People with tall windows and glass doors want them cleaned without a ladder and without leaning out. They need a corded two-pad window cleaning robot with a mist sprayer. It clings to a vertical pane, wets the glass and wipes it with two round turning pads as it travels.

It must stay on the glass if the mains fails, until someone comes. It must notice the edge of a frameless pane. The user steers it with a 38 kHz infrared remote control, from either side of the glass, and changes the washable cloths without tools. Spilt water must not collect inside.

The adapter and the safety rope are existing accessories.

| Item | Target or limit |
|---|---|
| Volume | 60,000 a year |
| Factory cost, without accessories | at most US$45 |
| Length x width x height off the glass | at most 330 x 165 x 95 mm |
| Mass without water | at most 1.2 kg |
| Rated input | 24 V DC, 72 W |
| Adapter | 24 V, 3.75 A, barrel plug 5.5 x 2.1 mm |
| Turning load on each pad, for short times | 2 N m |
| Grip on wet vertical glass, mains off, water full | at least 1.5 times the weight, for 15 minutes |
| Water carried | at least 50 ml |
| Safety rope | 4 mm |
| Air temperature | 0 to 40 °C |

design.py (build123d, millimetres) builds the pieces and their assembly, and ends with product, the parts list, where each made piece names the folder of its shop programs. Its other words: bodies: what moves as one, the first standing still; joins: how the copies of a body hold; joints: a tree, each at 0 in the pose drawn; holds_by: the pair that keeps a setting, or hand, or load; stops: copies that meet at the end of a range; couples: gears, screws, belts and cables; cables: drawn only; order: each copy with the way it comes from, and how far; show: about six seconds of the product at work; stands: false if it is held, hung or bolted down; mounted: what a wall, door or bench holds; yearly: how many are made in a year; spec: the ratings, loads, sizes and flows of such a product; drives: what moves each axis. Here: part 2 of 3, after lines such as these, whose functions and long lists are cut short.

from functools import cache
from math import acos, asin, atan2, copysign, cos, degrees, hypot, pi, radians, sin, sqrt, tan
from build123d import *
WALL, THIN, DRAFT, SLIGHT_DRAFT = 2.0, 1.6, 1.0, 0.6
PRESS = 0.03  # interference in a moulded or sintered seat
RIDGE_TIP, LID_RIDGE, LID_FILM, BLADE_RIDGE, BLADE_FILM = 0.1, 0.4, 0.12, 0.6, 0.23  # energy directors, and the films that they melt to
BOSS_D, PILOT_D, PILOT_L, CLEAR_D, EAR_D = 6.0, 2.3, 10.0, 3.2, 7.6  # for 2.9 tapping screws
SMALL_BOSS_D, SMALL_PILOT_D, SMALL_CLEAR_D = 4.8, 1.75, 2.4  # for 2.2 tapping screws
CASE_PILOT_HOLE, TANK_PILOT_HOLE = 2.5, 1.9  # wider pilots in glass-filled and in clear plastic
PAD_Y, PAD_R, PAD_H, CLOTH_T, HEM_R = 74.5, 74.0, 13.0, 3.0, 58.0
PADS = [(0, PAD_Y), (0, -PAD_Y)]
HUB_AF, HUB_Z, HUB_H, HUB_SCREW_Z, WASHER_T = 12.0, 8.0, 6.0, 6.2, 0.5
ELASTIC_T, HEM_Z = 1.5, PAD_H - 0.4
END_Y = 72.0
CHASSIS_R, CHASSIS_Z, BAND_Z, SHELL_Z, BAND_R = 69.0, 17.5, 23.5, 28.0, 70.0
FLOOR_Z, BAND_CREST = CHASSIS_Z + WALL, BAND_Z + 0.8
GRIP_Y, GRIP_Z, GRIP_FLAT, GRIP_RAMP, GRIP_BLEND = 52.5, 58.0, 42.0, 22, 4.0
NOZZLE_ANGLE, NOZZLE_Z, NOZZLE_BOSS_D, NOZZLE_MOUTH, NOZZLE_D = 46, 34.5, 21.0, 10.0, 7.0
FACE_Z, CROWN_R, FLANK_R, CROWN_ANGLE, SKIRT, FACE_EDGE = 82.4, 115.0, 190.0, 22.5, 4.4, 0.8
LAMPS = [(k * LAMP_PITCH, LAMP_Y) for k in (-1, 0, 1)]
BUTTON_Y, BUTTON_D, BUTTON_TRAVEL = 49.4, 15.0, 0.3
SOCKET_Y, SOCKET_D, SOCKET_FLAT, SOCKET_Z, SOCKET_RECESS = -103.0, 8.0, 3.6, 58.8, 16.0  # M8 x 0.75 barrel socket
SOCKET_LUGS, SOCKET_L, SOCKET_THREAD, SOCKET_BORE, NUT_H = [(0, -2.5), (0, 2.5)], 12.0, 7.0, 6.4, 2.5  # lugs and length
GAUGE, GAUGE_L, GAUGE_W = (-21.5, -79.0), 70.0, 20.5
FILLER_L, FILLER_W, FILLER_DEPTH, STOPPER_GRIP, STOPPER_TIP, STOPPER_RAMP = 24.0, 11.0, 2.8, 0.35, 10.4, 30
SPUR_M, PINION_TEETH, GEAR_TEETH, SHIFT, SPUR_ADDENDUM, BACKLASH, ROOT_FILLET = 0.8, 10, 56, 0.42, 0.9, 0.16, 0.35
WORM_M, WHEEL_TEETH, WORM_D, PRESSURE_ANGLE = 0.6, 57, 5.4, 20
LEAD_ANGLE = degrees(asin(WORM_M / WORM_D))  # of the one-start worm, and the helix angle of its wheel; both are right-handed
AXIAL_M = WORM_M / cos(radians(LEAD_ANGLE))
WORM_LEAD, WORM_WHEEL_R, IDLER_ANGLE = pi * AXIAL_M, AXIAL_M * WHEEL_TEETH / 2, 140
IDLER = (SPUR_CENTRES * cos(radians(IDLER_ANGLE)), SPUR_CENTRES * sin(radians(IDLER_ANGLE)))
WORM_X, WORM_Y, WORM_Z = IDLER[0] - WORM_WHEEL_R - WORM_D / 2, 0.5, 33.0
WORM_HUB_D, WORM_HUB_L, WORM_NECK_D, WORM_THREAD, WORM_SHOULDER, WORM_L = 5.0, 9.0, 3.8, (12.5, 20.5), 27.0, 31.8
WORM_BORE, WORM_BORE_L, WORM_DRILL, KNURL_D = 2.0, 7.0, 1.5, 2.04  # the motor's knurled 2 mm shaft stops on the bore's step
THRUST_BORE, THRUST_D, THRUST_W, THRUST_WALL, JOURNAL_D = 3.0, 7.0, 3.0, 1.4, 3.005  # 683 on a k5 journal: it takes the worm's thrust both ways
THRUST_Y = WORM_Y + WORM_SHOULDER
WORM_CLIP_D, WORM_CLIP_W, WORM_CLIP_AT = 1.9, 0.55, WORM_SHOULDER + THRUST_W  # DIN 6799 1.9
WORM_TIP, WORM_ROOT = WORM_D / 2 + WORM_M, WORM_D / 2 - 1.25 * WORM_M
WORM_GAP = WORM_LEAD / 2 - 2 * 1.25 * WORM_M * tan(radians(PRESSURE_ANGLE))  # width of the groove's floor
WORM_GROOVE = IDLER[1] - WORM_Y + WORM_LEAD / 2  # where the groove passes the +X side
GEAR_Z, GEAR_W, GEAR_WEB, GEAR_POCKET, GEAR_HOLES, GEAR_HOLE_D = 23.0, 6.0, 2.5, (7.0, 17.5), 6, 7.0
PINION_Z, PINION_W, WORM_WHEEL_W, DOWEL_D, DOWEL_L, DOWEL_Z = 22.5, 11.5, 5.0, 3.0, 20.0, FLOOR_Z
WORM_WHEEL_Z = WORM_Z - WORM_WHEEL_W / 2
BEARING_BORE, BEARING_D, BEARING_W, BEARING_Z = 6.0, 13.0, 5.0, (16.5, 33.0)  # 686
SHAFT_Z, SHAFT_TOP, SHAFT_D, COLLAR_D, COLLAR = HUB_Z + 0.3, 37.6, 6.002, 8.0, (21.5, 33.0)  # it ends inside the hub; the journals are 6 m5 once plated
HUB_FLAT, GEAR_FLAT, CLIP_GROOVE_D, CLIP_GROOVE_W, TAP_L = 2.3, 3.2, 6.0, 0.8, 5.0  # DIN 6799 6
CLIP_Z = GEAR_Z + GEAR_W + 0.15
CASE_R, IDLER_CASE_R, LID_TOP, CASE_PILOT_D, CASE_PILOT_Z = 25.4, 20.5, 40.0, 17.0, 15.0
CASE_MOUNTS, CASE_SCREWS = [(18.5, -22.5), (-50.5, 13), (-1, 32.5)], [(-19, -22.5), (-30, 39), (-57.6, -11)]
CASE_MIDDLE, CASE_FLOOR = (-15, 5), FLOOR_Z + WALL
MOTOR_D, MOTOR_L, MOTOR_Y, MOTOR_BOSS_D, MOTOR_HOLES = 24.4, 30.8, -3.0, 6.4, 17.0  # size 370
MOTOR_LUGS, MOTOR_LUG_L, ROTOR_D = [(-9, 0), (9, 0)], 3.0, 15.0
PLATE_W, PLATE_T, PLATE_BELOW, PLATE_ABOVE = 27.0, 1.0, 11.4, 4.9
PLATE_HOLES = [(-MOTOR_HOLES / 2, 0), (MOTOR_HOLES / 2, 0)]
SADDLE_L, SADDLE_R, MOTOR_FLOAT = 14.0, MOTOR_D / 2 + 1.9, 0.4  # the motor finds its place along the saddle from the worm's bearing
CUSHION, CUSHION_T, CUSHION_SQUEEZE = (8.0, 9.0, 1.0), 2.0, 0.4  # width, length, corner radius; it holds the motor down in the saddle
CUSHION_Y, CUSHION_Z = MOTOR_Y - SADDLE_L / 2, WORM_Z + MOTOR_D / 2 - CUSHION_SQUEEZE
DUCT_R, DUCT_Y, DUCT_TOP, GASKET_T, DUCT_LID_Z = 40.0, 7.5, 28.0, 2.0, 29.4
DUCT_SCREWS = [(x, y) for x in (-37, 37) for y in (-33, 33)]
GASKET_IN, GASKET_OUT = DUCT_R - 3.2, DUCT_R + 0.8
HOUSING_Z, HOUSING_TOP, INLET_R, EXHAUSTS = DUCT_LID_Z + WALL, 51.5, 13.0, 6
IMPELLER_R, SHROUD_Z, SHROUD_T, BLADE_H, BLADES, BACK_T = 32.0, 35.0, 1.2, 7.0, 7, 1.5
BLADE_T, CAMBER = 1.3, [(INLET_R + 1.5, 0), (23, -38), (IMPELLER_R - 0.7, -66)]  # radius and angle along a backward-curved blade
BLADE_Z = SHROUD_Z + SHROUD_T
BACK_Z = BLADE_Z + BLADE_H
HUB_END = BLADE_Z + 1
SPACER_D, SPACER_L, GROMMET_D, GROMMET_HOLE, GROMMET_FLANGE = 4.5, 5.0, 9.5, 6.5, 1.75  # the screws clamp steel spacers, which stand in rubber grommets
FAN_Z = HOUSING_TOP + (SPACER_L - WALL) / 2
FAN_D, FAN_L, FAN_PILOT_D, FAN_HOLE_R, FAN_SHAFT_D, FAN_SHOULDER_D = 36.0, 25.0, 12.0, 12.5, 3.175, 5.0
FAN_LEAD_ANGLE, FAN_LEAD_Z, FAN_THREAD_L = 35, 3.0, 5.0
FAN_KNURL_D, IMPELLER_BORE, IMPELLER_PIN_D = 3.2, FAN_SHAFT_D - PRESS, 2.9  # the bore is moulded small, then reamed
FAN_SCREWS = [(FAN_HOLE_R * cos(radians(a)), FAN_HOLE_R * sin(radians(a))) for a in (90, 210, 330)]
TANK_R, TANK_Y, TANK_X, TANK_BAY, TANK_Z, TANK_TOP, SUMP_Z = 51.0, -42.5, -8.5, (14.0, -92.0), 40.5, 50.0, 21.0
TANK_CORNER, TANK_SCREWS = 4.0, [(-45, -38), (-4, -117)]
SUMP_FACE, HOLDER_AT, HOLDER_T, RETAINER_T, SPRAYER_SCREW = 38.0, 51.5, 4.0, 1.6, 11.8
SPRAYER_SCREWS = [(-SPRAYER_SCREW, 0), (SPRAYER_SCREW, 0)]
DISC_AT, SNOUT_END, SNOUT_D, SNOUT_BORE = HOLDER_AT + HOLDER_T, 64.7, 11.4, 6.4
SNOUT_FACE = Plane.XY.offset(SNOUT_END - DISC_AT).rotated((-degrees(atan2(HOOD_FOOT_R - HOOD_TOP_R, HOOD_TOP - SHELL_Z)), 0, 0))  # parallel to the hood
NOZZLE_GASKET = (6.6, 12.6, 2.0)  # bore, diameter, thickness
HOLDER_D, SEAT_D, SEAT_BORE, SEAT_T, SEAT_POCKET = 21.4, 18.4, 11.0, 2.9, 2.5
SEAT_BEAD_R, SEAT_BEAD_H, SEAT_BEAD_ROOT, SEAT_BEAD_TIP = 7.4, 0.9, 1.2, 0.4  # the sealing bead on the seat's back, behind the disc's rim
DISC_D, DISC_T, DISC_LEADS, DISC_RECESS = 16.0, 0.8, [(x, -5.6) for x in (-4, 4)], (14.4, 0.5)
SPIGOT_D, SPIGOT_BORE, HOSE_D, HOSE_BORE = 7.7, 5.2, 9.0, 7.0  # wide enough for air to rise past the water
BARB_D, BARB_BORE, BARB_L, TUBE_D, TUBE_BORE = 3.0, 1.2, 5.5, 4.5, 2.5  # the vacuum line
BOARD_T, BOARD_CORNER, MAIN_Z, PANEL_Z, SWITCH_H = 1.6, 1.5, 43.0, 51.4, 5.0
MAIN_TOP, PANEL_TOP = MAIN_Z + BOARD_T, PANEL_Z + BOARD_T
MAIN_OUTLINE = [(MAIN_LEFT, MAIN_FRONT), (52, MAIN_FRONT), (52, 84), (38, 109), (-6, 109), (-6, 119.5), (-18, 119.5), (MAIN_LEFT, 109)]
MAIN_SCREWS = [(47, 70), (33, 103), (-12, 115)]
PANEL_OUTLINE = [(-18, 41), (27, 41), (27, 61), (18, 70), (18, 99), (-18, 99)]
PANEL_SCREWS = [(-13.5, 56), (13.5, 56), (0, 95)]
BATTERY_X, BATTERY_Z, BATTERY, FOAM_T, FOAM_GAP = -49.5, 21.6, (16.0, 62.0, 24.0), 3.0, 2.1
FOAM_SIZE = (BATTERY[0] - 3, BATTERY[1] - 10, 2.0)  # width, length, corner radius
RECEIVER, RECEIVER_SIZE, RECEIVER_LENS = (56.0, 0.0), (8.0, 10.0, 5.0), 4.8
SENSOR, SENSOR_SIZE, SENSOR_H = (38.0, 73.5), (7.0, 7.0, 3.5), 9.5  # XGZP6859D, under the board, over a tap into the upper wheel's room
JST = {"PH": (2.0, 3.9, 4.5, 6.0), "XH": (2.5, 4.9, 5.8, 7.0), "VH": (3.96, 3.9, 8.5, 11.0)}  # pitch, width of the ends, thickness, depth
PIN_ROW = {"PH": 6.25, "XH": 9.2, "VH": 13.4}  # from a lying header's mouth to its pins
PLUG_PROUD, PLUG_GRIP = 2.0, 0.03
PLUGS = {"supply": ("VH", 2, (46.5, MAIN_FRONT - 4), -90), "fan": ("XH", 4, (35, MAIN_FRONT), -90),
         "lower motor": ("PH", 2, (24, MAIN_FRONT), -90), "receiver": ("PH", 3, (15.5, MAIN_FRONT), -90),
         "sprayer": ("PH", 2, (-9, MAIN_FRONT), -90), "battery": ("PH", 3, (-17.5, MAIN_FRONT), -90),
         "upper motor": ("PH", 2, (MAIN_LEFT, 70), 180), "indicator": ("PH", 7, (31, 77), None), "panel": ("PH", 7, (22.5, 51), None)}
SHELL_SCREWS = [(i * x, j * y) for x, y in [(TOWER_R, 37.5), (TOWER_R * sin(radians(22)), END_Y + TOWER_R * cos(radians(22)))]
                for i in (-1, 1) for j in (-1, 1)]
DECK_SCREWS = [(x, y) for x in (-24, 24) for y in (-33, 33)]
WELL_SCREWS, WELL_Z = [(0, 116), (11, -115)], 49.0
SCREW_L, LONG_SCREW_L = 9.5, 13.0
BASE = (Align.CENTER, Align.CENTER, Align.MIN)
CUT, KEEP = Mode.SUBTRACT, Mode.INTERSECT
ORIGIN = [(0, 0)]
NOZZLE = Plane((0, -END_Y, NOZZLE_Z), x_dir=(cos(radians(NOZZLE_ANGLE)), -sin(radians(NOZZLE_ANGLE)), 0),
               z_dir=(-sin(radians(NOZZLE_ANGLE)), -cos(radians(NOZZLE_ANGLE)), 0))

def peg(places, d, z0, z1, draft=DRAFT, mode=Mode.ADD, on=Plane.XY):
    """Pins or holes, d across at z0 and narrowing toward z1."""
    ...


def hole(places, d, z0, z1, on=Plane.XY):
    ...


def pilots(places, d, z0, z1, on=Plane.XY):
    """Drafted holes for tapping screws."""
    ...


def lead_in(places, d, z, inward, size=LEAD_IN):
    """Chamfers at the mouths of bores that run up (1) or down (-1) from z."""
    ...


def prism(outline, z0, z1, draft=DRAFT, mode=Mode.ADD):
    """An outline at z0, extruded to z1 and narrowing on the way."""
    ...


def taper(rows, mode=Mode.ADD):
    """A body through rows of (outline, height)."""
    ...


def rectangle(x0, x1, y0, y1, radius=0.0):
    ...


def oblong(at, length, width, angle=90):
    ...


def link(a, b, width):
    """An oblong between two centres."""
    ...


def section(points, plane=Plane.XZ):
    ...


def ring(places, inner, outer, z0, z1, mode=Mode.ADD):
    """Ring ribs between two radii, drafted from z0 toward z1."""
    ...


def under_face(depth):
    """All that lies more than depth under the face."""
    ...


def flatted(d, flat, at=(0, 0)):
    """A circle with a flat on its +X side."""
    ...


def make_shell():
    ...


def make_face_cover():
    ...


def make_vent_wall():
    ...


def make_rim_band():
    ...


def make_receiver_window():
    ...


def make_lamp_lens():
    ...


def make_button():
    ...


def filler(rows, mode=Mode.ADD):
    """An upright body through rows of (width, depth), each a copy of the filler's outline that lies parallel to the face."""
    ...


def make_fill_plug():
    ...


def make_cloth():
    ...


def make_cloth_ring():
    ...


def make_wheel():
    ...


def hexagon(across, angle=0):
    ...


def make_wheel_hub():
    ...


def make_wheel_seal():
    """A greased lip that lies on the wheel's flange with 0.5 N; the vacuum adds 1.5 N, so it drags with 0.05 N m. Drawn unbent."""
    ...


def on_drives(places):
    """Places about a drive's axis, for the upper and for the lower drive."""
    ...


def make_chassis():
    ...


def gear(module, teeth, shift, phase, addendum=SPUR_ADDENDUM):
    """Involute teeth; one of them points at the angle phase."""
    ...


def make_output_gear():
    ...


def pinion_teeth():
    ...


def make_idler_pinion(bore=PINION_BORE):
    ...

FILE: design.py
def make_worm_wheel(hobbed=True):
    top = WORM_WHEEL_Z + WORM_WHEEL_W
    socket = pinion_teeth().scale(1 - 2 * PRESS / (SPUR_M * (PINION_TEETH + 2)))  # the pinion's teeth are its spline
    twist = degrees(WORM_WHEEL_W / 2 * tan(radians(LEAD_ANGLE)) / WORM_WHEEL_R)
    with BuildPart() as wheel:
        if hobbed:
            taper([(gear(AXIAL_M, WHEEL_TEETH, 0, side * twist, 1), z) for side, z in ((-1, WORM_WHEEL_Z), (1, top))])
        else:
            peg(ORIGIN, 2 * (WORM_WHEEL_R + AXIAL_M), WORM_WHEEL_Z, top, 0)
        ring(ORIGIN, 7.0, WORM_WHEEL_R - 2.4, top, WORM_WHEEL_Z + WALL, CUT)
        prism(socket, WORM_WHEEL_Z, PINION_Z + PINION_W, 0, CUT)
        taper([(socket.scale(1.12), WORM_WHEEL_Z), (socket, WORM_WHEEL_Z + 0.6)], CUT)
        hole(ORIGIN, DOWEL_D + 0.3, WORM_WHEEL_Z, top)
    return wheel.part


def make_worm():
    (start, end), flank = WORM_THREAD, tan(radians(PRESSURE_ANGLE))
    hub, neck, journal, clip, over = WORM_HUB_D / 2, WORM_NECK_D / 2, JOURNAL_D / 2, WORM_CLIP_D / 2, WORM_TIP - WORM_ROOT + 0.2
    bore, drill = WORM_BORE / 2, WORM_DRILL / 2
    with BuildPart() as groove:
        with BuildLine() as turn:
            Helix(WORM_LEAD, WORM_LEAD, WORM_ROOT)
        sweep(section([(WORM_ROOT, -WORM_GAP / 2), (WORM_ROOT + over, -WORM_GAP / 2 - over * flank),
                       (WORM_ROOT + over, WORM_GAP / 2 + over * flank), (WORM_ROOT, WORM_GAP / 2)]), turn.line, is_frenet=True)
    with BuildPart() as worm:
        revolve(section([(neck, start), (WORM_TIP, start), (WORM_TIP, end - 0.8), (WORM_TIP - 0.8, end), (0, end), (0, start)]), Axis.Z)
        for k in range(-4, 3):
            add(groove.part.moved(Pos(Z=WORM_GROOVE + k * WORM_LEAD)), mode=CUT)
        revolve(section([(bore + 0.3, 0), (hub, 0), (hub, WORM_HUB_L), (neck, WORM_HUB_L), (neck, WORM_SHOULDER), (journal, WORM_SHOULDER),
                         (journal, WORM_CLIP_AT), (clip, WORM_CLIP_AT), (clip, WORM_CLIP_AT + WORM_CLIP_W), (journal, WORM_CLIP_AT + WORM_CLIP_W),
                         (journal, WORM_L - 0.3), (journal - 0.3, WORM_L), (0, WORM_L), (0, WORM_BORE_L + 1), (drill, WORM_BORE_L + 0.73),
                         (drill, WORM_BORE_L), (bore, WORM_BORE_L), (bore, 0.3)]), Axis.Z)
    return worm.part


def make_output_shaft():
    shaft, collar, groove, (low, high) = SHAFT_D / 2, COLLAR_D / 2 - 0.01, CLIP_GROOVE_D / 2, COLLAR
    with BuildPart() as part:
        revolve(section([(0, SHAFT_Z), (shaft - 0.3, SHAFT_Z), (shaft, SHAFT_Z + 0.3), (shaft, low), (collar, low), (collar, CLIP_Z),
                         (groove, CLIP_Z), (groove, CLIP_Z + CLIP_GROOVE_W), (collar, CLIP_Z + CLIP_GROOVE_W), (collar, high - 0.3),
                         (collar - 0.3, high), (shaft, high), (shaft, SHAFT_TOP - 0.4), (shaft - 0.4, SHAFT_TOP), (0, SHAFT_TOP)]), Axis.Z)
        for side in (1, -1):
            prism(rectangle(side * HUB_FLAT, side * 5, -5, 5), SHAFT_Z, HUB_Z + HUB_H, 0, CUT)
        prism(rectangle(GEAR_FLAT, 5, -5, 5), GEAR_Z, high, 0, CUT)
        hole(ORIGIN, 3, SHAFT_Z, SHAFT_Z + TAP_L)  # M3
        hole(ORIGIN, 2.5, SHAFT_Z, SHAFT_Z + TAP_L + 2)
    return part.part


def saddle(radius, front, back, z):
    """Half a cylinder about the worm's axis, from the parting toward z, with drafted ends."""
    with BuildPart() as half:
        peg([(WORM_X, WORM_Z)], 2 * radius, -front - 1, 1 - back, 0, on=Plane.XZ)
        prism(rectangle(WORM_X - radius - 2, WORM_X + radius + 2, back, front), WORM_Z, z, mode=KEEP)
    return half.part


def cushion_seat(grown):
    wide, long, radius = CUSHION
    return rectangle(WORM_X - wide / 2 - grown, WORM_X + wide / 2 + grown, CUSHION_Y - long / 2 - grown, CUSHION_Y + long / 2 + grown, radius)


def case_outside(z):
    """The gear case's outer body, from the parting to z; the lid's saddle stands higher."""
    peg(ORIGIN, 2 * CASE_R, WORM_Z, z)
    peg([IDLER], 2 * IDLER_CASE_R, WORM_Z, z)
    prism(rectangle(WORM_X - 6.2, WORM_X + 12, 0, THRUST_Y, 1), WORM_Z, z)
    prism(rectangle(WORM_X - PLATE_W / 2 - 2.2, WORM_X + 18, MOTOR_Y - 2.4, MOTOR_Y + 8.2, 1.5), WORM_Z, z)
    add(saddle(THRUST_D / 2 + WALL, WORM_Y + WORM_L + 0.6 + WALL, THRUST_Y - 1, z))
    add(saddle(SADDLE_R, MOTOR_Y + MOTOR_FLOAT + WALL, MOTOR_Y - SADDLE_L, z if z < WORM_Z else WORM_Z + SADDLE_R + 1))


def case_inside(z):
    """The rooms of the gears, the worm with its bearing, the motor and its plate, from the parting to z."""
    up, axis = copysign(1, z - WORM_Z), [(WORM_X, WORM_Z)]
    peg(ORIGIN, 2 * (CASE_R - WALL), WORM_Z, z, mode=CUT)
    peg([IDLER], 2 * (IDLER_CASE_R - WALL), WORM_Z, z, mode=CUT)
    prism(rectangle(WORM_X - 4.2, WORM_X + 10, 0, THRUST_Y - THRUST_WALL), WORM_Z, z, SLIGHT_DRAFT, CUT)
    prism(rectangle(WORM_X - 11.9, WORM_X + 11.9, MOTOR_Y + 0.5, MOTOR_Y + 6.2), WORM_Z, z, SLIGHT_DRAFT, CUT)
    # The plate's slot only keeps the motor from turning
    slot = rectangle(WORM_X - PLATE_W / 2 - 0.2, WORM_X + PLATE_W / 2 + 0.2, MOTOR_Y - MOTOR_FLOAT, MOTOR_Y + PLATE_T + MOTOR_FLOAT)
    prism(slot, WORM_Z, z, SLIGHT_DRAFT, CUT)
    add(saddle(MOTOR_D / 2 + (0.2 if up > 0 else 0.02), MOTOR_Y + MOTOR_FLOAT + 0.2, MOTOR_Y - SADDLE_L - 2, WORM_Z + up * SADDLE_R), mode=CUT)
    if up > 0:
        prism(cushion_seat(0.4), WORM_Z, CUSHION_Z + CUSHION_T, mode=CUT)
    # The bearing's outer ring lies between two shoulders
    hole(axis, THRUST_D, -THRUST_Y + 0.02, -THRUST_Y - THRUST_W - 0.02, Plane.XZ)
    add(saddle(THRUST_D / 2 - 0.6, WORM_Y + WORM_L + 0.6, THRUST_Y - THRUST_WALL - 1, z), mode=CUT)
    mouth = rectangle(WORM_X - THRUST_D / 2 - 0.3, WORM_X + THRUST_D / 2 + 0.3, THRUST_Y - 0.3, THRUST_Y + THRUST_W + 0.3)
    prism(mouth, WORM_Z, WORM_Z + up * 0.4, 45, CUT)


def ear(at, toward, width=EAR_D, length=8.0):
    """A lug from a screw toward the wall that carries it."""
    share = length / hypot(toward[0] - at[0], toward[1] - at[1])
    return link(at, (at[0] + share * (toward[0] - at[0]), at[1] + share * (toward[1] - at[1])), width)


def make_gear_case():
    with BuildPart() as case:
        case_outside(FLOOR_Z)
        for at in CASE_MOUNTS + CASE_SCREWS:
            prism(ear(at, CASE_MIDDLE), WORM_Z, WORM_Z - WALL)
        for at in CASE_SCREWS:
            peg([at], BOSS_D, WORM_Z, WORM_Z - SCREW_L)
            prism(ear(at, CASE_MIDDLE, THIN), WORM_Z, WORM_Z - SCREW_L + 1)
        case_inside(CASE_FLOOR)
        peg(ORIGIN, CASE_PILOT_D + 0.05, FLOOR_Z, CASE_PILOT_Z, SLIGHT_DRAFT)
        chamfer(case.edges().group_by(Axis.Z)[0], 0.5)
        hole(ORIGIN, BEARING_D - PRESS, BEARING_Z[0], CASE_FLOOR)
        lead_in(ORIGIN, BEARING_D - PRESS, CASE_FLOOR, -1)
        hole(ORIGIN, BEARING_D - 2.5, CASE_PILOT_Z, BEARING_Z[0])
        peg([IDLER], 7, CASE_FLOOR, PINION_Z - 0.15)
        hole([IDLER], DOWEL_D - PRESS, FLOOR_Z, PINION_Z)
        lead_in([IDLER], DOWEL_D - PRESS, PINION_Z - 0.15, -1)
        hole(CASE_MOUNTS, CLEAR_D, WORM_Z, WORM_Z - WALL)
        hole(CASE_SCREWS, CASE_PILOT_HOLE, WORM_Z, WORM_Z - SCREW_L + 1.2)
    return case.part


def make_gear_lid():
    ceiling, idler_top = LID_TOP - WALL, WORM_WHEEL_Z + WORM_WHEEL_W
    with BuildPart() as lid:
        case_outside(LID_TOP)
        for at in CASE_MOUNTS + CASE_SCREWS:
            prism(ear(at, CASE_MIDDLE), WORM_Z, WORM_Z + WALL)
        prism(cushion_seat(0.2 + THIN), WORM_Z + MOTOR_D / 3, CUSHION_Z + CUSHION_T + THIN)
        case_inside(ceiling)
        # A lip that locates the lid in the case
        room = CASE_R - WALL
        lip = section([(room - 1.3, WORM_Z - 1.5), (room - 0.4, WORM_Z - 1.5), (room - 0.14, WORM_Z - 1), (room - 0.12, WORM_Z),
                       (CASE_R - 1, WORM_Z), (CASE_R - 1, ceiling), (room - 1.45, ceiling)])
        revolve(lip.rotate(Axis.Z, -140), Axis.Z, 230)
        peg(ORIGIN, BEARING_D + 2 * THIN + 0.2, ceiling, BEARING_Z[1])
        hole(ORIGIN, BEARING_D - PRESS, BEARING_Z[1], BEARING_Z[1] + BEARING_W + 0.25)
        lead_in(ORIGIN, BEARING_D - PRESS, BEARING_Z[1], 1)
        hole(ORIGIN, BEARING_D - 2.5, ceiling, ceiling + 0.6)
        peg([IDLER], 7, ceiling, idler_top + 0.15)
        peg([IDLER], 6, LID_TOP, LID_TOP + 1)
        hole([IDLER], DOWEL_D - PRESS, idler_top, DOWEL_Z + DOWEL_L + 0.1)
        lead_in([IDLER], DOWEL_D - PRESS, idler_top + 0.15, 1)
        hole(CASE_MOUNTS + CASE_SCREWS, CLEAR_D, WORM_Z, WORM_Z + WALL)
    return lid.part


def make_motor_plate():
    with BuildPart() as plate:
        prism(rectangle(-PLATE_W / 2, PLATE_W / 2, -PLATE_BELOW, PLATE_ABOVE, 1), 0, PLATE_T, 0)
        hole(ORIGIN, MOTOR_BOSS_D + 0.1, 0, PLATE_T)
        hole(PLATE_HOLES, CLEAR_D, 0, PLATE_T)
    return plate.part


def make_motor_cushion():
    with BuildPart() as cushion:
        with BuildSketch():
            RectangleRounded(*CUSHION)
        extrude(amount=CUSHION_T)
    return cushion.part


# ---------------------------------------------------------------- suction fan

def make_duct_gasket():
    with BuildPart() as gasket:
        with BuildSketch():
            SlotCenterToCenter(2 * DUCT_Y, 2 * GASKET_OUT, rotation=90)
            SlotCenterToCenter(2 * DUCT_Y, 2 * GASKET_IN, rotation=90, mode=CUT)
        extrude(amount=GASKET_T)
    return gasket.part

def make_duct_lid():
    with BuildPart() as lid:
        prism(oblong((0, 0), 2 * (DUCT_Y + GASKET_OUT), 2 * GASKET_OUT), DUCT_LID_Z, HOUSING_Z)
        for at in DUCT_SCREWS:
            prism(ear(at, (0, 0)), DUCT_LID_Z, HOUSING_Z)
        hole(DUCT_SCREWS, CLEAR_D, DUCT_LID_Z, HOUSING_Z)
        # The inlet's collar and a ring rib form a labyrinth with the shroud; the outer rib centres the housing
        ring(ORIGIN, INLET_R, INLET_R + 1.3, HOUSING_Z, SHROUD_Z - 0.4)
        ring(ORIGIN, INLET_R + 4, INLET_R + 5.2, HOUSING_Z, SHROUD_Z - 0.8)
        ring(ORIGIN, DUCT_R - WALL - 1.6, DUCT_R - WALL - 0.35, HOUSING_Z, HOUSING_Z + 1.6)
        hole(ORIGIN, 2 * INLET_R, DUCT_LID_Z, HOUSING_Z)
        fillet(lid.edges().filter_by(GeomType.CIRCLE).group_by(Axis.Z)[0].filter_by(lambda e: abs(e.radius - INLET_R) < 0.01), 1.5)
    return lid.part


def make_fan_housing():
    ceiling = HOUSING_TOP - WALL
    with BuildPart() as housing:
        peg(ORIGIN, 2 * DUCT_R, HOUSING_Z, HOUSING_TOP)
        fillet(housing.edges().sort_by(Axis.Z)[-1], 3)
        for at in DUCT_SCREWS:
            prism(ear(at, (0, 0), length=11), HOUSING_Z, HOUSING_Z + WALL)
            prism(ear((0.86 * at[0], 0.86 * at[1]), (0, 0), THIN, 4), HOUSING_Z, HOUSING_Z + 10)
        peg(ORIGIN, 2 * (DUCT_R - WALL), HOUSING_Z, ceiling, mode=CUT)
        with BuildSketch() as windows:
            Circle(DUCT_R - 4.5)
            Circle(FAN_D / 2 + 4, mode=CUT)
            with PolarLocations(DUCT_R / 2, EXHAUSTS, 30):
                Rectangle(DUCT_R, 7, mode=CUT)
            fillet(windows.vertices(), 2)
        prism(windows.sketch, ceiling, HOUSING_TOP, 0, CUT)
        for k in range(EXHAUSTS):  # ribs under the spokes
            prism(rectangle(FAN_D / 2, DUCT_R - 1, -0.7, 0.7).rotate(Axis.Z, 30 + 360 * k / EXHAUSTS), ceiling, ceiling - 2.2)
        hole(ORIGIN, FAN_PILOT_D + 1, ceiling, HOUSING_TOP)
        hole(FAN_SCREWS, GROMMET_HOLE, ceiling, HOUSING_TOP)
        hole(DUCT_SCREWS, CLEAR_D, HOUSING_Z, HOUSING_Z + WALL)
    return housing.part


def blade(thickness):
    polar = lambda r, a: (r * cos(radians(a)), r * sin(radians(a)))
    with BuildSketch() as outline:
        with BuildLine(mode=Mode.PRIVATE):
            camber = ThreePointArc(*[polar(r, a) for r, a in CAMBER])
        SlotArc(camber.edge(), thickness)
    return outline.sketch


def make_impeller(bore=IMPELLER_BORE, welded=True):
    """With its shroud welded on, it is balanced to G6.3 by drilling the back plate's rim; those dimples differ from one to the next."""
    tips = BLADE_Z if welded else BLADE_Z + BLADE_FILM
    with BuildPart() as impeller:
        peg(ORIGIN, 2 * IMPELLER_R, BACK_Z, BACK_Z + BACK_T, 0)
        for k in range(BLADES):
            prism(blade(BLADE_T).rotate(Axis.Z, 360 * k / BLADES), BACK_Z, tips, SLIGHT_DRAFT)
            if not welded:  # a sharp director of 60 degrees on each blade
                prism(blade(RIDGE_TIP + 2 * BLADE_RIDGE * tan(radians(30))).rotate(Axis.Z, 360 * k / BLADES), tips, tips - BLADE_RIDGE, 30)
        revolve(section([(0, BACK_Z), (5.5, BACK_Z), (3.8, BACK_Z - 1.7), (3.3, HUB_END), (0, HUB_END)]), Axis.Z)
        hole(ORIGIN, bore, HUB_END, BACK_Z + BACK_T)
        peg(ORIGIN, IMPELLER_BORE + 0.6, BACK_Z + BACK_T, BACK_Z + BACK_T - 0.3 - (IMPELLER_BORE - bore) / 2, 45, CUT)
    return impeller.part


def make_impeller_shroud():
    eye, lip = INLET_R + 2, IMPELLER_R + 0.05
    with BuildPart() as shroud:
        with BuildSketch(Plane.XZ) as profile:
            Polygon((eye, HOUSING_Z + 0.8), (eye + SHROUD_T, HOUSING_Z + 0.8), (eye + SHROUD_T, SHROUD_Z), (lip + SHROUD_T, SHROUD_Z),
                    (lip + SHROUD_T, BLADE_Z + 1), (lip, BLADE_Z + 1), (lip, BLADE_Z), (eye + 0.05, BLADE_Z), align=None)
            fillet(profile.vertices().sort_by_distance((eye, BLADE_Z, 0))[0], 1.5)
        revolve(axis=Axis.Z)
    return shroud.part


# ---------------------------------------------------------------- tank and sprayer

@cache
def tank_outline(inset):
    with BuildSketch() as outline:
        with BuildLine():
            radius, right, near = TANK_R - inset, TANK_X - inset, TANK_Y - inset
            bay_x, bay_y, end = TANK_BAY[0] - inset, TANK_BAY[1] + inset, (right, -END_Y - sqrt(radius ** 2 - right ** 2))
            Polyline((-radius, -END_Y), (-radius, near), (bay_x, near), (bay_x, bay_y), (right, bay_y), end)
            RadiusArc(end, (-radius, -END_Y), radius)
        make_face()
        corners = [v for v in outline.vertices() if abs(v.Y + END_Y) > 1]
        hollow = [v for v in corners if abs(v.X - right) + abs(v.Y - bay_y) < 0.1]
        fillet([v for v in corners if v not in hollow], TANK_CORNER - inset)
        fillet(outline.vertices().sort_by_distance((right, bay_y, 0))[0], 2 + inset)
    return outline.sketch


@cache
def tank_body(inset):
    """A flat tank over the gear case, with a sump beside it; with an inset, the room inside."""
    top, bottom = TANK_Z + inset, SUMP_Z - 1
    with BuildPart() as body:
        prism(tank_outline(inset), TANK_TOP, SUMP_Z + inset)
        peg([PADS[1]], 2 * (CASE_R + 2 + inset), bottom, top, mode=CUT)
        prism(rectangle(-CASE_R - 1.8 - inset, 30, -PAD_Y, -30), bottom, top, mode=CUT)
        prism(rectangle(-15 - inset, 30, -130, -PAD_Y + 5), bottom, top, mode=CUT)
        prism(rectangle(-45, 45, -70, inset + 0.25 - SUMP_FACE).rotate(Axis.Z, -NOZZLE_ANGLE).moved(Pos(0, -END_Y)), bottom, top, mode=CUT)
    return body.part


def make_tank():
    with BuildPart() as tank:
        add(tank_body(0))
        for x, y in TANK_SCREWS:
            prism(ear((x, y), (-35, -85) if y > -END_Y else (-20, -112), length=6.5), TANK_TOP, TANK_TOP - WALL)
        peg(SPRAYER_SCREWS, SMALL_BOSS_D + 0.3, SUMP_FACE - 0.5, HOLDER_AT, SLIGHT_DRAFT, on=NOZZLE)
        peg(ORIGIN, SPIGOT_D, SUMP_FACE - 0.5, SUMP_FACE + BARB_L, SLIGHT_DRAFT, on=NOZZLE)
        add(tank_body(THIN), mode=CUT)
        pilots(SPRAYER_SCREWS, TANK_PILOT_HOLE, HOLDER_AT, SUMP_FACE + 0.5, NOZZLE)
        peg(ORIGIN, SPIGOT_BORE + 0.1, SUMP_FACE + BARB_L, SUMP_FACE - THIN - 0.4, SLIGHT_DRAFT, CUT, NOZZLE)
        hole(TANK_SCREWS, CLEAR_D, TANK_TOP, TANK_TOP - WALL)
    return tank.part


@cache
def gauge(inset):
    """The tank's dome that shows in the face; with an inset, the room inside."""
    with BuildPart() as dome:
        prism(oblong(GAUGE, GAUGE_L + 0.3 - 2 * inset, GAUGE_W + 0.3 - 2 * inset), TANK_TOP, FACE_Z, SLIGHT_DRAFT)
        add(under_face(inset), mode=KEEP)
    return dome.part


def make_tank_lid(welded=True):
    with BuildPart() as lid:
        land = TANK_TOP if welded else TANK_TOP + LID_FILM
        prism(tank_outline(0), land, TANK_TOP + THIN, 0)
        if not welded:  # a director of 90 degrees over the middle of the tank's rim
            for side, mode in ((-1, Mode.ADD), (1, CUT)):
                foot, tip = [tank_outline(THIN / 2 + side * (RIDGE_TIP / 2 + spread)) for spread in (LID_RIDGE, 0)]
                taper([(foot, land), (tip, land - LID_RIDGE)], mode)
            prism(tank_outline(THIN + 0.1), land, TANK_TOP, 0)
        prism(tank_outline(THIN + 0.1), TANK_TOP, TANK_TOP - 1.2, 0)  # the weld's locating lip
        prism(tank_outline(THIN + 1.2), TANK_TOP, TANK_TOP - 1.2, 0, CUT)
        add(gauge(0))
        add(gauge(THIN), mode=CUT)
        # The filler's neck, with a chamfered mouth
        filler([(FILLER_W + 2.5, 1), (FILLER_W + 2.4, FILLER_DEPTH)])
        filler([(FILLER_W + 2.4, -0.6), (FILLER_W, 0.6), (FILLER_W, 4)], CUT)
    return lid.part


def sprayer_plate(z0, z1):
    peg(ORIGIN, HOLDER_D, z0, z1)
    prism(link(*SPRAYER_SCREWS, SMALL_BOSS_D + 0.8), z0, z1)
    hole(SPRAYER_SCREWS, SMALL_CLEAR_D, z0, z1)


def make_atomiser_holder():
    with BuildPart() as holder:
        sprayer_plate(HOLDER_T, 0)
        hole(ORIGIN, SEAT_D + 0.2, HOLDER_T, HOLDER_T - SEAT_POCKET)
        peg(ORIGIN, SPIGOT_D, 0, -BARB_L)
        peg(ORIGIN, SPIGOT_BORE + 0.2, HOLDER_T, -BARB_L, SLIGHT_DRAFT, CUT)
    return holder.part


def make_atomiser_seat():
    """Only the bead is squeezed, so the disc is held lightly and evenly. Drawn unsqueezed."""
    back, root, tip = SEAT_BEAD_H - SEAT_T, SEAT_BEAD_ROOT / 2, SEAT_BEAD_TIP / 2
    with BuildPart() as seat:
        revolve(section([(SEAT_BORE / 2, back), (SEAT_BEAD_R - root, back), (SEAT_BEAD_R - tip, -SEAT_T), (SEAT_BEAD_R + tip, -SEAT_T),
                         (SEAT_BEAD_R + root, back), (SEAT_D / 2, back), (SEAT_D / 2, 0),
                         (DISC_D / 2, 0), (DISC_D / 2, -DISC_T), (SEAT_BORE / 2, -DISC_T)]), Axis.Z)
    return seat.part


def make_atomiser_retainer():
    snout = SNOUT_END - DISC_AT
    with BuildPart() as retainer:
        sprayer_plate(0, RETAINER_T)
        peg(ORIGIN, SNOUT_D, 0, snout + 2)
        peg(ORIGIN, SNOUT_BORE + 0.1, snout + 2, 0, 2, CUT)
        split(bisect_by=SNOUT_FACE, keep=Keep.BOTTOM)
        hole(ORIGIN, DISC_RECESS[0], 0, DISC_RECESS[1])  # only the disc's rim is held, so that it can swing
        hole(DISC_LEADS, 1.8, 0, RETAINER_T)  # for the disc's leads
    return retainer.part


def make_nozzle_gasket():
    bore, outside, thickness = NOZZLE_GASKET
    with BuildPart() as gasket:
        with BuildSketch():
            Circle(outside / 2)
            Circle(bore / 2, mode=CUT)
        extrude(amount=thickness)
    return gasket.part


# ---------------------------------------------------------------- boards and battery pads

def board(outline, screws, d, pins=()):
    with BuildPart() as part:
        with BuildSketch() as plan:
            Polygon(*outline, align=None)
            fillet(plan.vertices(), BOARD_CORNER)
        extrude(amount=BOARD_T)
        hole(screws, d, 0, BOARD_T)
        if pins:
            hole(pins, 1.7, 0, BOARD_T)
    return part.part


def make_main_board():
    x, y = PLUGS["supply"][2]
    return board(MAIN_OUTLINE, MAIN_SCREWS, CLEAR_D, [(x + side * JST["VH"][0] / 2, y + PIN_ROW["VH"]) for side in (-1, 1)])


def make_indicator_board():
    return board(PANEL_OUTLINE, PANEL_SCREWS, SMALL_CLEAR_D)


def make_battery_pad():
    with BuildPart() as pad:
        with BuildSketch():
            RectangleRounded(*FOAM_SIZE)
        extrude(amount=FOAM_T)
    return pad.part


# ---------------------------------------------------------------- bought parts

def turned(points):
    with BuildPart() as part:
        revolve(section(points), Axis.Z)
    return part.part


def sleeve(bore, outside, length):
    return turned([(bore / 2, 0), (outside / 2, 0), (outside / 2, length), (bore / 2, length)])


def pan_screw(d, length, head, height, tip, point):
    with BuildPart() as screw:
        revolve(section([(0, -length), (tip / 2, -length), (d / 2, point - length), (d / 2, 0), (head / 2, 0),
                         (head / 2, 0.55 * height), (0.32 * head, height), (0, height)]), Axis.Z)
        for turn in (0, 90):
            prism(rectangle(-d / 2, d / 2, -d / 9, d / 9).rotate(Axis.Z, turn), height, 0.45 * height, 0, CUT)
    return screw.part


def make_tapping_screw():
    return pan_screw(2.9, SCREW_L, 5.5, 2.4, 0.6, 2.3)


def make_long_screw():
    return pan_screw(2.9, LONG_SCREW_L, 5.5, 2.4, 0.6, 2.3)


def make_board_screw():
    return pan_screw(2.2, 6.5, 4.2, 1.8, 0.4, 1.8)


def make_sprayer_screw():
    return pan_screw(2.2, 13, 4.2, 1.8, 0.4, 1.8)


def make_motor_screw():
    return pan_screw(3, 4, 5.6, 2.4, 2.3, 0.35)


def make_wheel_screw():
    return pan_screw(3, 6, 5.6, 2.4, 2.3, 0.35)


def make_fan_screw():
    with BuildPart() as screw:
        revolve(section([(0, -10), (1.15, -10), (1.5, -9.65), (1.5, 0), (2.85, 0), (2.85, 0.25), (2.4, 0.95), (1.2, 1.65), (0, 1.65)]), Axis.Z)
        prism(hexagon(2), 1.65, 0.6, 0, CUT)
    return screw.part


def make_washer():
    return sleeve(CLEAR_D, 7, WASHER_T)


def make_fan_spacer():
    return sleeve(CLEAR_D, SPACER_D, SPACER_L)


def make_motor_damper():
    """A grommet, drawn unsqueezed."""
    bore, waist, rim, wall, end = SPACER_D / 2, GROMMET_HOLE / 2, GROMMET_D / 2, WALL / 2, WALL / 2 + GROMMET_FLANGE
    half = [(waist, wall), (rim, wall), (rim, end - 0.6), (rim - 0.6, end), (bore, end)]
    return turned([*half, *[(r, -z) for r, z in half[::-1]]])


def make_impeller_nut():
    with BuildPart() as nut:
        prism(hexagon(5.5), 0, 2.4, 0)
        peg(ORIGIN, 5.2, 2.4, 4, 14)
        hole(ORIGIN, 3, 0, 4)
    return nut.part


def make_hem_elastic():
    return turned([(HEM_R - ELASTIC_T, PAD_H - CLOTH_T), (HEM_R, PAD_H - CLOTH_T), (HEM_R, HEM_Z), (HEM_R - ELASTIC_T, HEM_Z)])


def make_bearing_inner():
    return sleeve(BEARING_BORE, 8.2, BEARING_W)


def make_bearing_outer():
    return sleeve(8.6, BEARING_D, BEARING_W)


def make_dowel():
    r = DOWEL_D / 2
    return turned([(0, 0), (r - 0.3, 0), (r, 0.3), (r, DOWEL_L - 0.3), (r - 0.3, DOWEL_L), (0, DOWEL_L)])


def make_worm_bearing_inner():
    return sleeve(THRUST_BORE, 4.3, THRUST_W)


def make_worm_bearing_outer():
    shield, ring_r, r = 2.3, 2.9, THRUST_D / 2
    return turned([(ring_r, 0), (r, 0), (r, THRUST_W), (ring_r, THRUST_W), (ring_r, THRUST_W - 0.3), (shield, THRUST_W - 0.3), (shield, 0.3), (ring_r, 0.3)])


def e_clip(groove, outside, gap, thickness):
    with BuildPart() as clip:
        with BuildSketch():
            Circle(outside / 2)
            Circle(groove / 2, mode=CUT)
            Polygon((0, -gap / 2), (outside, -gap / 2), (outside, gap / 2), (0, gap / 2), align=None, mode=CUT)
        extrude(amount=thickness)
    return clip.part


def make_gear_clip():
    return e_clip(CLIP_GROOVE_D, 12, 5.3, 0.7)


def make_worm_clip():
    return e_clip(WORM_CLIP_D, 4.5, 1.6, 0.5)


def make_case_o_ring():
    with BuildPart() as o_ring:
        Torus((CASE_PILOT_D + 1.5) / 2, 0.75)
    return o_ring.part


def make_pad_motor():
    with BuildPart() as motor:
        peg(ORIGIN, MOTOR_D, 0, -MOTOR_L, 0)
        fillet(motor.edges().filter_by(GeomType.CIRCLE), 0.8)
        peg(ORIGIN, MOTOR_BOSS_D, 0, 1.7, 0)
        peg(ORIGIN, MOTOR_BOSS_D, -MOTOR_L, -MOTOR_L - 1.8, 0)
        for x, y in MOTOR_LUGS:
            prism(rectangle(x - 0.25, x + 0.25, y - 1, y + 1), -MOTOR_L, -MOTOR_L - MOTOR_LUG_L, 0)
        hole(PLATE_HOLES, 3, 0, -3.5)
        hole(ORIGIN, 2.06, 1.7, -MOTOR_L)
        hole(ORIGIN, ROTOR_D + 0.6, -4.5, 5 - MOTOR_L)
    return motor.part


def make_pad_motor_rotor():
    r, back, tip = ROTOR_D / 2, 5.1 - MOTOR_L, WORM_Y + WORM_BORE_L - MOTOR_Y
    return turned([(0, 0.1 - MOTOR_L), (1, 0.1 - MOTOR_L), (1, back), (r, back), (r, -4.6), (1, -4.6), (1, 4), (KNURL_D / 2, 4.2),
                   (KNURL_D / 2, tip - 0.2), (0.9, tip), (0, tip)])


def make_fan_motor():
    with BuildPart() as motor:
        peg(ORIGIN, FAN_D, 0, FAN_L - 1.5, 0)
        fillet(motor.edges().sort_by(Axis.Z)[-1], 2)
        peg(ORIGIN, FAN_PILOT_D, 0, -3.2, 0)
        peg(ORIGIN, FAN_PILOT_D, FAN_L - 1.5, FAN_L, 0)
        prism(rectangle(FAN_D / 2 - 2, FAN_D / 2 + 2, -5, 5).rotate(Axis.Z, FAN_LEAD_ANGLE), FAN_LEAD_Z - 1.5, FAN_LEAD_Z + 1.5, 0)
        hole(FAN_SCREWS, 3, 0, 6)
        hole(ORIGIN, FAN_SHOULDER_D + 0.06, -3.2, FAN_L - 2)
        hole(ORIGIN, ROTOR_D + 0.6, 2, FAN_L - 6)
    return motor.part


def make_fan_motor_rotor():
    """The impeller is pressed over the knurl up to the shoulder, and a nut on the M3 end keeps it there."""
    r, seat, knurl, shoulder, hub = FAN_SHOULDER_D / 2, FAN_SHAFT_D / 2, FAN_KNURL_D / 2, BACK_Z + BACK_T - FAN_Z, HUB_END - FAN_Z
    tip = hub - FAN_THREAD_L
    return turned([(0, tip), (1.2, tip), (1.5, tip + 0.3), (1.5, hub + 1), (knurl, hub + 1.3), (knurl, shoulder - 0.7), (seat, shoulder - 0.5), (seat, shoulder),
                   (r, shoulder), (r, 2.1), (ROTOR_D / 2, 2.1), (ROTOR_D / 2, FAN_L - 6.1), (r, FAN_L - 6.1), (r, FAN_L - 2.1), (0, FAN_L - 2.1)])


def make_atomiser_disc():
    r = DISC_D / 2
    return turned([(0, -DISC_T), (r, -DISC_T), (r, 0), (3.8, 0), (3.8, 0.2 - DISC_T), (0, 0.2 - DISC_T)])


def make_water_tube():
    return sleeve(HOSE_BORE, HOSE_D, HOLDER_AT - SUMP_FACE - 1)


def make_vacuum_tube():
    return sleeve(TUBE_BORE, TUBE_D, MAIN_Z - SENSOR_SIZE[2] - FLOOR_Z - 1)


def make_vacuum_sensor():
    with BuildPart() as sensor:
        Box(*SENSOR_SIZE, align=BASE)
        peg(ORIGIN, BARB_D, SENSOR_SIZE[2], SENSOR_H, 0)
        hole(ORIGIN, 1, SENSOR_SIZE[2] - 1, SENSOR_H)
    return sensor.part


def make_battery():
    with BuildPart() as battery:
        Box(*BATTERY, align=BASE)
        fillet(battery.edges(), 1.5)
    return battery.part


def make_rear_receiver():
    with BuildPart() as receiver:
        Box(*RECEIVER_SIZE, align=BASE)
        peg(ORIGIN, RECEIVER_LENS, 0, -WALL, 0)
    return receiver.part


def make_supply_socket():
    with BuildPart() as socket:
        prism(flatted(SOCKET_D, SOCKET_FLAT), 0, SOCKET_THREAD, 0)
        peg(ORIGIN, 11, 0, -2, 0)
        peg(ORIGIN, 9, -2, 3 - SOCKET_L, 0)
        for x, y in SOCKET_LUGS:
            prism(rectangle(x - 1.2, x + 1.2, y - 0.25, y + 0.25), 3 - SOCKET_L, -SOCKET_L, 0)
        hole(ORIGIN, SOCKET_BORE, SOCKET_THREAD, -4)
    return socket.part


def make_socket_insert():
    """For a 5.5 x 2.1 barrel plug."""
    r, pin_top = SOCKET_BORE / 2, SOCKET_THREAD - 1.5
    return turned([(0, -4), (r, -4), (r, SOCKET_THREAD), (2.85, SOCKET_THREAD), (2.85, -3), (1, -3), (1, pin_top), (0, pin_top)])


def make_socket_nut():
    with BuildPart() as nut:
        prism(hexagon(10, 30), 0, NUT_H, 0)
        revolve(section([(4, 0), (6, 0), (6, NUT_H - 0.6), (4.9, NUT_H), (4, NUT_H)]), Axis.Z, mode=KEEP)
    return nut.part


def make_switch():
    with BuildPart() as switch:
        Box(6, 6, SWITCH_H - 1.5, align=BASE)
        hole(ORIGIN, 3.6, SWITCH_H - 1.5, 1.5 - BUTTON_TRAVEL)
    return switch.part


def make_switch_plunger():
    return turned([(0, 1.5), (1.75, 1.5), (1.75, SWITCH_H), (0, SWITCH_H)])


def header(series, ways):
    """A JST header with its keyway; the mouth is at z = 0 and faces +Z."""
    pitch, ends, thick, depth = JST[series]
    half = (pitch * (ways - 1) + ends) / 2
    with BuildPart() as part:
        prism(rectangle(-half, half, -thick / 2, thick / 2), 0, -depth, 0)
        prism(rectangle(0.5 - half, half - 0.5, 0.5 - thick / 2, thick / 2 - 0.5), 0, 1.5 - depth, 0, CUT)
        prism(rectangle(-0.6, 0.6, 0, thick / 2), 0, -3, 0, CUT)
    return part.part


def plug(series, ways):
    pitch, ends, thick, depth = JST[series]
    half, wall = (pitch * (ways - 1) + ends) / 2, 0.5 - PLUG_GRIP
    with BuildPart() as part:
        prism(rectangle(wall - half, half - wall, wall - thick / 2, thick / 2 - wall), PLUG_PROUD, 1.5 - depth, 0)
        prism(rectangle(-half, half, 0.5 - thick / 2, thick / 2 - 0.5), PLUG_PROUD, PLUG_PROUD - 0.8, 0)
        prism(rectangle(-0.5, 0.5, 0, thick / 2), PLUG_PROUD, -2.8, 0)
    return part.part


# ---------------------------------------------------------------- places

PANE = Pos(0, 0, PAD_Y + PAD_R) * Rot(90, 0, 0)  # upright on the glass, button end up
DRIVES = [PANE * Pos(0, PAD_Y), PANE * Pos(0, -PAD_Y) * Rot(Z=180)]
FROM_BELOW = Rot(180, 0, 0)
SPRAYER = PANE * NOZZLE.location


def on_worm_axis(y):
    return Pos(WORM_X, y, WORM_Z) * Rot(-90, 0, 0)


def mouth(name):
    """The plane of a header's mouth."""
    series, _, (x, y), angle = PLUGS[name]
    _, _, thick, depth = JST[series]
    top = PANEL_TOP if name == "panel" else MAIN_TOP
    if angle is None:
        return Plane((x, y, top + depth), x_dir=(0, 1, 0), z_dir=(0, 0, 1))
    c, s = cos(radians(angle)), sin(radians(angle))
    return Plane((x, y, top + thick / 2), x_dir=(-s, c, 0), z_dir=(c, s, 0))


def plugs_of(series, ways):
    return [name for name, (s, w, _, _) in PLUGS.items() if (s, w) == (series, ways)]


def mouths(series, ways):
    return [PANE * mouth(name).location for name in plugs_of(series, ways)]


SCREWS = {
    "upper lid": [DRIVES[0] * Pos(x, y, WORM_Z + WALL) for x, y in CASE_SCREWS],
    "lower lid": [DRIVES[1] * Pos(x, y, WORM_Z + WALL) for x, y in CASE_SCREWS],
    "board": [PANE * Pos(x, y, MAIN_TOP) for x, y in MAIN_SCREWS],
    "tank": [PANE * Pos(x, y, TANK_TOP) for x, y in TANK_SCREWS],
    "face": [PANE * Pos(x, y, z - WALL) * FROM_BELOW for places, z in [(DECK_SCREWS, GRIP_Z), (WELL_SCREWS, WELL_Z)] for x, y in places],
    "shell": [PANE * Pos(x, y, SHELL_Z - WALL) * FROM_BELOW for x, y in SHELL_SCREWS],
}
LONG_SCREWS = {
    "drives": [PANE * Pos(x, y, WORM_Z + WALL) for x, y in on_drives(CASE_MOUNTS)],
    "fan": [PANE * Pos(x, y, HOUSING_Z + WALL) for x, y in DUCT_SCREWS],
}

if __name__ == "__main__":
    cloth, cloth_ring, wheel, wheel_hub, wheel_seal = make_cloth(), make_cloth_ring(), make_wheel(), make_wheel_hub(), make_wheel_seal()
    gear_case, gear_lid, output_shaft, output_gear = make_gear_case(), make_gear_lid(), make_output_shaft(), make_output_gear()
    idler_pinion, worm_wheel, worm, motor_plate = make_idler_pinion(), make_worm_wheel(), make_worm(), make_motor_plate()
    vent_wall, lens = make_vent_wall(), make_lamp_lens()
    assembly = Compound(children=[
        PANE * make_chassis(),  # Chassis-1
        PANE * make_rim_band(),  # Rim band-1
        PANE * make_shell(),  # Shell-1
        PANE * make_face_cover(),  # Face cover-1
        *[PANE * Rot(Z=turn) * vent_wall for turn in (0, 180)],  # Vent wall
        PANE * make_receiver_window(),  # Receiver window-1
        PANE * Pos(*LAMPS[0]) * lens,  # Amber lens-1
        PANE * Pos(*LAMPS[1]) * lens,  # Red lens-1
        PANE * Pos(*LAMPS[2]) * lens,  # Blue lens-1
        PANE * make_button(),  # Button-1
        PANE * Pos(0, SOCKET_Y, SOCKET_Z - WALL) * make_supply_socket(),  # Supply socket-1
        PANE * Pos(0, SOCKET_Y, SOCKET_Z - WALL) * make_socket_insert(),  # Socket insert-1
        PANE * Pos(0, SOCKET_Y, SOCKET_Z) * make_socket_nut(),  # Socket nut-1
        *[drive * cloth for drive in DRIVES],  # Cloth
        *[drive * make_hem_elastic() for drive in DRIVES],  # Hem elastic
        *[drive * cloth_ring for drive in DRIVES],  # Cloth ring
        *[drive * wheel for drive in DRIVES],  # Wheel
        *[drive * wheel_hub for drive in DRIVES],  # Wheel hub
        *[drive * Pos(Z=HUB_SCREW_Z - WASHER_T) * make_washer() for drive in DRIVES],  # Wheel washer
        *[drive * Pos(Z=HUB_SCREW_Z - WASHER_T) * FROM_BELOW * make_wheel_screw() for drive in DRIVES],  # Wheel screw
        *[drive * wheel_seal for drive in DRIVES],  # Wheel seal
        *[drive * gear_case for drive in DRIVES],  # Gear case
        *[drive * gear_lid for drive in DRIVES],  # Gear lid
        *[drive * Pos(Z=FLOOR_Z - WALL / 2) * make_case_o_ring() for drive in DRIVES],  # Case O ring
        *[drive * Pos(Z=z) * make_bearing_outer() for drive in DRIVES for z in BEARING_Z],  # Bearing outer ring
        *[drive * Pos(Z=z) * make_bearing_inner() for drive in DRIVES for z in BEARING_Z],  # Bearing inner ring

        *[drive * output_shaft for drive in DRIVES],  # Output shaft
        *[drive * output_gear for drive in DRIVES],  # Output gear
        *[drive * Pos(Z=CLIP_Z + 0.02) * make_gear_clip() for drive in DRIVES],  # Gear clip
        *[drive * Pos(*IDLER, DOWEL_Z) * make_dowel() for drive in DRIVES],  # Idler pin
        *[drive * Pos(*IDLER) * idler_pinion for drive in DRIVES],  # Idler pinion
        *[drive * Pos(*IDLER) * worm_wheel for drive in DRIVES],  # Worm wheel
        *[drive * on_worm_axis(WORM_Y) * worm for drive in DRIVES],  # Worm
        *[drive * on_worm_axis(THRUST_Y) * make_worm_bearing_outer() for drive in DRIVES],  # Worm bearing outer ring
        *[drive * on_worm_axis(THRUST_Y) * make_worm_bearing_inner() for drive in DRIVES],  # Worm bearing inner ring
        *[drive * on_worm_axis(WORM_Y + WORM_CLIP_AT + 0.02) * make_worm_clip() for drive in DRIVES],  # Worm clip
        *[drive * Pos(WORM_X, CUSHION_Y, CUSHION_Z) * make_motor_cushion() for drive in DRIVES],  # Motor cushion
        *[drive * on_worm_axis(MOTOR_Y) * make_pad_motor() for drive in DRIVES],  # Pad motor
        *[drive * on_worm_axis(MOTOR_Y) * make_pad_motor_rotor() for drive in DRIVES],  # Pad motor rotor
        *[drive * on_worm_axis(MOTOR_Y) * Rot(Z=180) * motor_plate for drive in DRIVES],  # Motor plate
        *[drive * on_worm_axis(MOTOR_Y + PLATE_T) * Pos(*at) * make_motor_screw() for drive in DRIVES for at in PLATE_HOLES],  # Motor screw
        PANE * Pos(Z=DUCT_LID_Z - GASKET_T) * make_duct_gasket(),  # Duct gasket-1
        PANE * make_duct_lid(),  # Duct lid-1
        PANE * make_fan_housing(),  # Fan housing-1
        *[PANE * Pos(x, y, FAN_Z - SPACER_L / 2) * make_motor_damper() for x, y in FAN_SCREWS],  # Motor damper
        *[PANE * Pos(x, y, FAN_Z - SPACER_L) * make_fan_spacer() for x, y in FAN_SCREWS],  # Fan spacer
        *[PANE * Pos(x, y, FAN_Z - SPACER_L - WASHER_T) * make_washer() for x, y in FAN_SCREWS],  # Fan washer
        PANE * Pos(Z=FAN_Z) * make_fan_motor(),  # Fan motor-1
        PANE * Pos(Z=FAN_Z) * make_fan_motor_rotor(),  # Fan motor rotor-1
        *[PANE * Pos(x, y, FAN_Z - SPACER_L - WASHER_T) * FROM_BELOW * make_fan_screw() for x, y in FAN_SCREWS],  # Fan screw
        PANE * make_impeller(),  # Impeller-1
        PANE * make_impeller_shroud(),  # Impeller shroud-1
        PANE * Pos(Z=HUB_END) * FROM_BELOW * make_impeller_nut(),  # Impeller nut-1
        PANE * make_tank(),  # Tank-1
        PANE * make_tank_lid(),  # Tank lid-1
        PANE * make_fill_plug(),  # Fill plug-1
        SPRAYER * Pos(Z=SUMP_FACE + 0.5) * make_water_tube(),  # Water tube-1
        SPRAYER * Pos(Z=HOLDER_AT) * make_atomiser_holder(),  # Atomiser holder-1
        SPRAYER * Pos(Z=DISC_AT) * make_atomiser_seat(),  # Atomiser seat-1
        SPRAYER * Pos(Z=DISC_AT) * make_atomiser_disc(),  # Atomiser disc-1
        SPRAYER * Pos(Z=DISC_AT) * make_atomiser_retainer(),  # Atomiser retainer-1
        SPRAYER * Pos(Z=DISC_AT) * SNOUT_FACE.location * make_nozzle_gasket(),  # Nozzle gasket-1
        *[SPRAYER * Pos(x, y, DISC_AT + RETAINER_T) * make_sprayer_screw() for x, y in SPRAYER_SCREWS],  # Sprayer screw
        PANE * Pos(Z=MAIN_Z) * make_main_board(),  # Main board-1
        PANE * Pos(*SENSOR, MAIN_Z) * FROM_BELOW * make_vacuum_sensor(),  # Vacuum sensor-1
        PANE * Pos(*SENSOR, FLOOR_Z + 0.5) * make_vacuum_tube(),  # Vacuum tube-1
        PANE * Pos(Z=PANEL_Z) * make_indicator_board(),  # Indicator board-1
        PANE * Pos(0, BUTTON_Y, PANEL_TOP) * make_switch(),  # Switch-1
        PANE * Pos(0, BUTTON_Y, PANEL_TOP) * make_switch_plunger(),  # Switch plunger-1
        *[PANE * Pos(x, y, PANEL_Z) * FROM_BELOW * make_board_screw() for x, y in PANEL_SCREWS],  # Board screw
        PANE * Pos(BATTERY_X, 0, BATTERY_Z) * make_battery(),  # Battery-1
        *[PANE * Pos(BATTERY_X, 0, z) * make_battery_pad() for z in (FLOOR_Z, BATTERY_Z + BATTERY[2])],  # Battery pad
        PANE * Pos(*RECEIVER, FLOOR_Z) * make_rear_receiver(),  # Rear receiver-1
        *[at * header("VH", 2) for at in mouths("VH", 2)],  # VH2 header
        *[at * header("XH", 4) for at in mouths("XH", 4)],  # XH4 header
        *[at * header("PH", 2) for at in mouths("PH", 2)],  # PH2 header
        *[at * header("PH", 3) for at in mouths("PH", 3)],  # PH3 header
        *[at * header("PH", 7) for at in mouths("PH", 7)],  # PH7 header
        *[at * plug("VH", 2) for at in mouths("VH", 2)],  # VH2 plug
        *[at * plug("XH", 4) for at in mouths("XH", 4)],  # XH4 plug
        *[at * plug("PH", 2) for at in mouths("PH", 2)],  # PH2 plug
        *[at * plug("PH", 3) for at in mouths("PH", 3)],  # PH3 plug
        *[at * plug("PH", 7) for at in mouths("PH", 7)],  # PH7 plug
        *[at * make_tapping_screw() for group in SCREWS.values() for at in group],  # Screw
        *[at * make_long_screw() for group in LONG_SCREWS.values() for at in group],  # Long screw
    ])


# ---------------------------------------------------------------- product

def spot(x, y, z):
    """A point of the robot, as it hangs on the pane."""
    return [x, -z, y + PAD_Y + PAD_R]


def way(x, y, z):
    return [x, -z, y]


FRONT, BACK, OUTWARD = way(0, 0, 1), way(0, 0, -1), way(*NOZZLE.z_dir)


def copies(piece, *numbers):
    return [f"{piece}-{n}" for n in numbers]


def screws(name):
    piece, groups = ("Screw", SCREWS) if name in SCREWS else ("Long screw", LONG_SCREWS)
    first = sum(len(groups[key]) for key in list(groups)[:list(groups).index(name)])
    return copies(piece, *range(first + 1, first + 1 + len(groups[name])))


def connector(name, part):
    series, ways = PLUGS[name][:2]
    return f"{series}{ways} {part}-{plugs_of(series, ways).index(name) + 1}"


def wire(d, colour, points, first, last):
    ahead = [Vector(first), *[(b - p).normalized() + (p - a).normalized() for a, p, b in zip(points, points[1:], points[2:])], Vector(last)]
    return {"d": d, "finish": colour + " plastic", "through": [["body", spot(*p), way(*v.normalized())] for p, v in zip(points, ahead)]}


def pin(name, k):
    """Where a plug's wire number k leaves it."""
    (series, ways, _, _), end = PLUGS[name], mouth(name)
    return end.origin + end.z_dir * PLUG_PROUD + end.x_dir * (k - (ways - 1) / 2) * JST[series][0]


def beside(route, offset):
    """The inner points of a route, moved to its left."""
    return [here + Vector(0, 0, 1).cross(after - before).normalized() * offset for before, here, after in zip(route, route[1:], route[2:])]


def harness(name, d, colours, starts, first, route):
    """Wires that start at a part's terminals, run side by side along a route and end in a plug."""
    end = mouth(name)
    route = [*map(Vector, route), end.origin + end.z_dir * PLUG_PROUD]
    wires = []
    for k, (colour, start) in enumerate(zip(colours, starts)):
        rank, points = k - (len(colours) - 1) / 2, [Vector(p) for p in start]
        wires.append(wire(d, colour, [*points, *beside([points[-1], *route], rank * (d + 0.1)), pin(name, k)], first, -end.z_dir))
    return wires


def motor_lug(side, k):
    return (side * (WORM_X + MOTOR_LUGS[k][0]), side * (PAD_Y + MOTOR_Y - MOTOR_L - MOTOR_LUG_L + 0.8), WORM_Z + 1)


def in_nozzle(x, y, z):
    return NOZZLE.from_local_coords((x, y, z))


def service_loop(k):
    """A wire between the boards, 230 long, folded round the indicator board; the top lies beside the chassis while it is plugged in."""
    first, last = pin("indicator", k), pin("panel", k)
    fold = beside([Vector(p) for p in [
        (34.4, 77, 56), (34.4, 89, 56.3), (31, 98, 52), (21, 104, 49.5), (0, 105, 49.5), (-16, 103, 49.5), (-29, 95, 49.5), (-36, 84, 50.5), (-30, 76, 52),
        (-22.5, 82, 54), (-21, 92, 55), (-12, 101.5, 55.5), (0, 103, 55.5), (12, 101.5, 55.5), (21, 92, 56),
        (21.6, 80, 56.5), (21.6, 69, 57), (21.6, 60, 57)]], 3 - k)
    return [first, Vector((first.X + fold[0].X) / 2, first.Y + 3.2 - k / 5, 56.7), *fold, Vector((last.X + fold[-1].X) / 2, last.Y + 3.2, 65.8 - k / 3), last]


FAN_LEAD = Vector(1, 0, 0).rotate(Axis.Z, FAN_LEAD_ANGLE)
UP, RED_BLACK = (0, 0, 1), ["red", "black"]
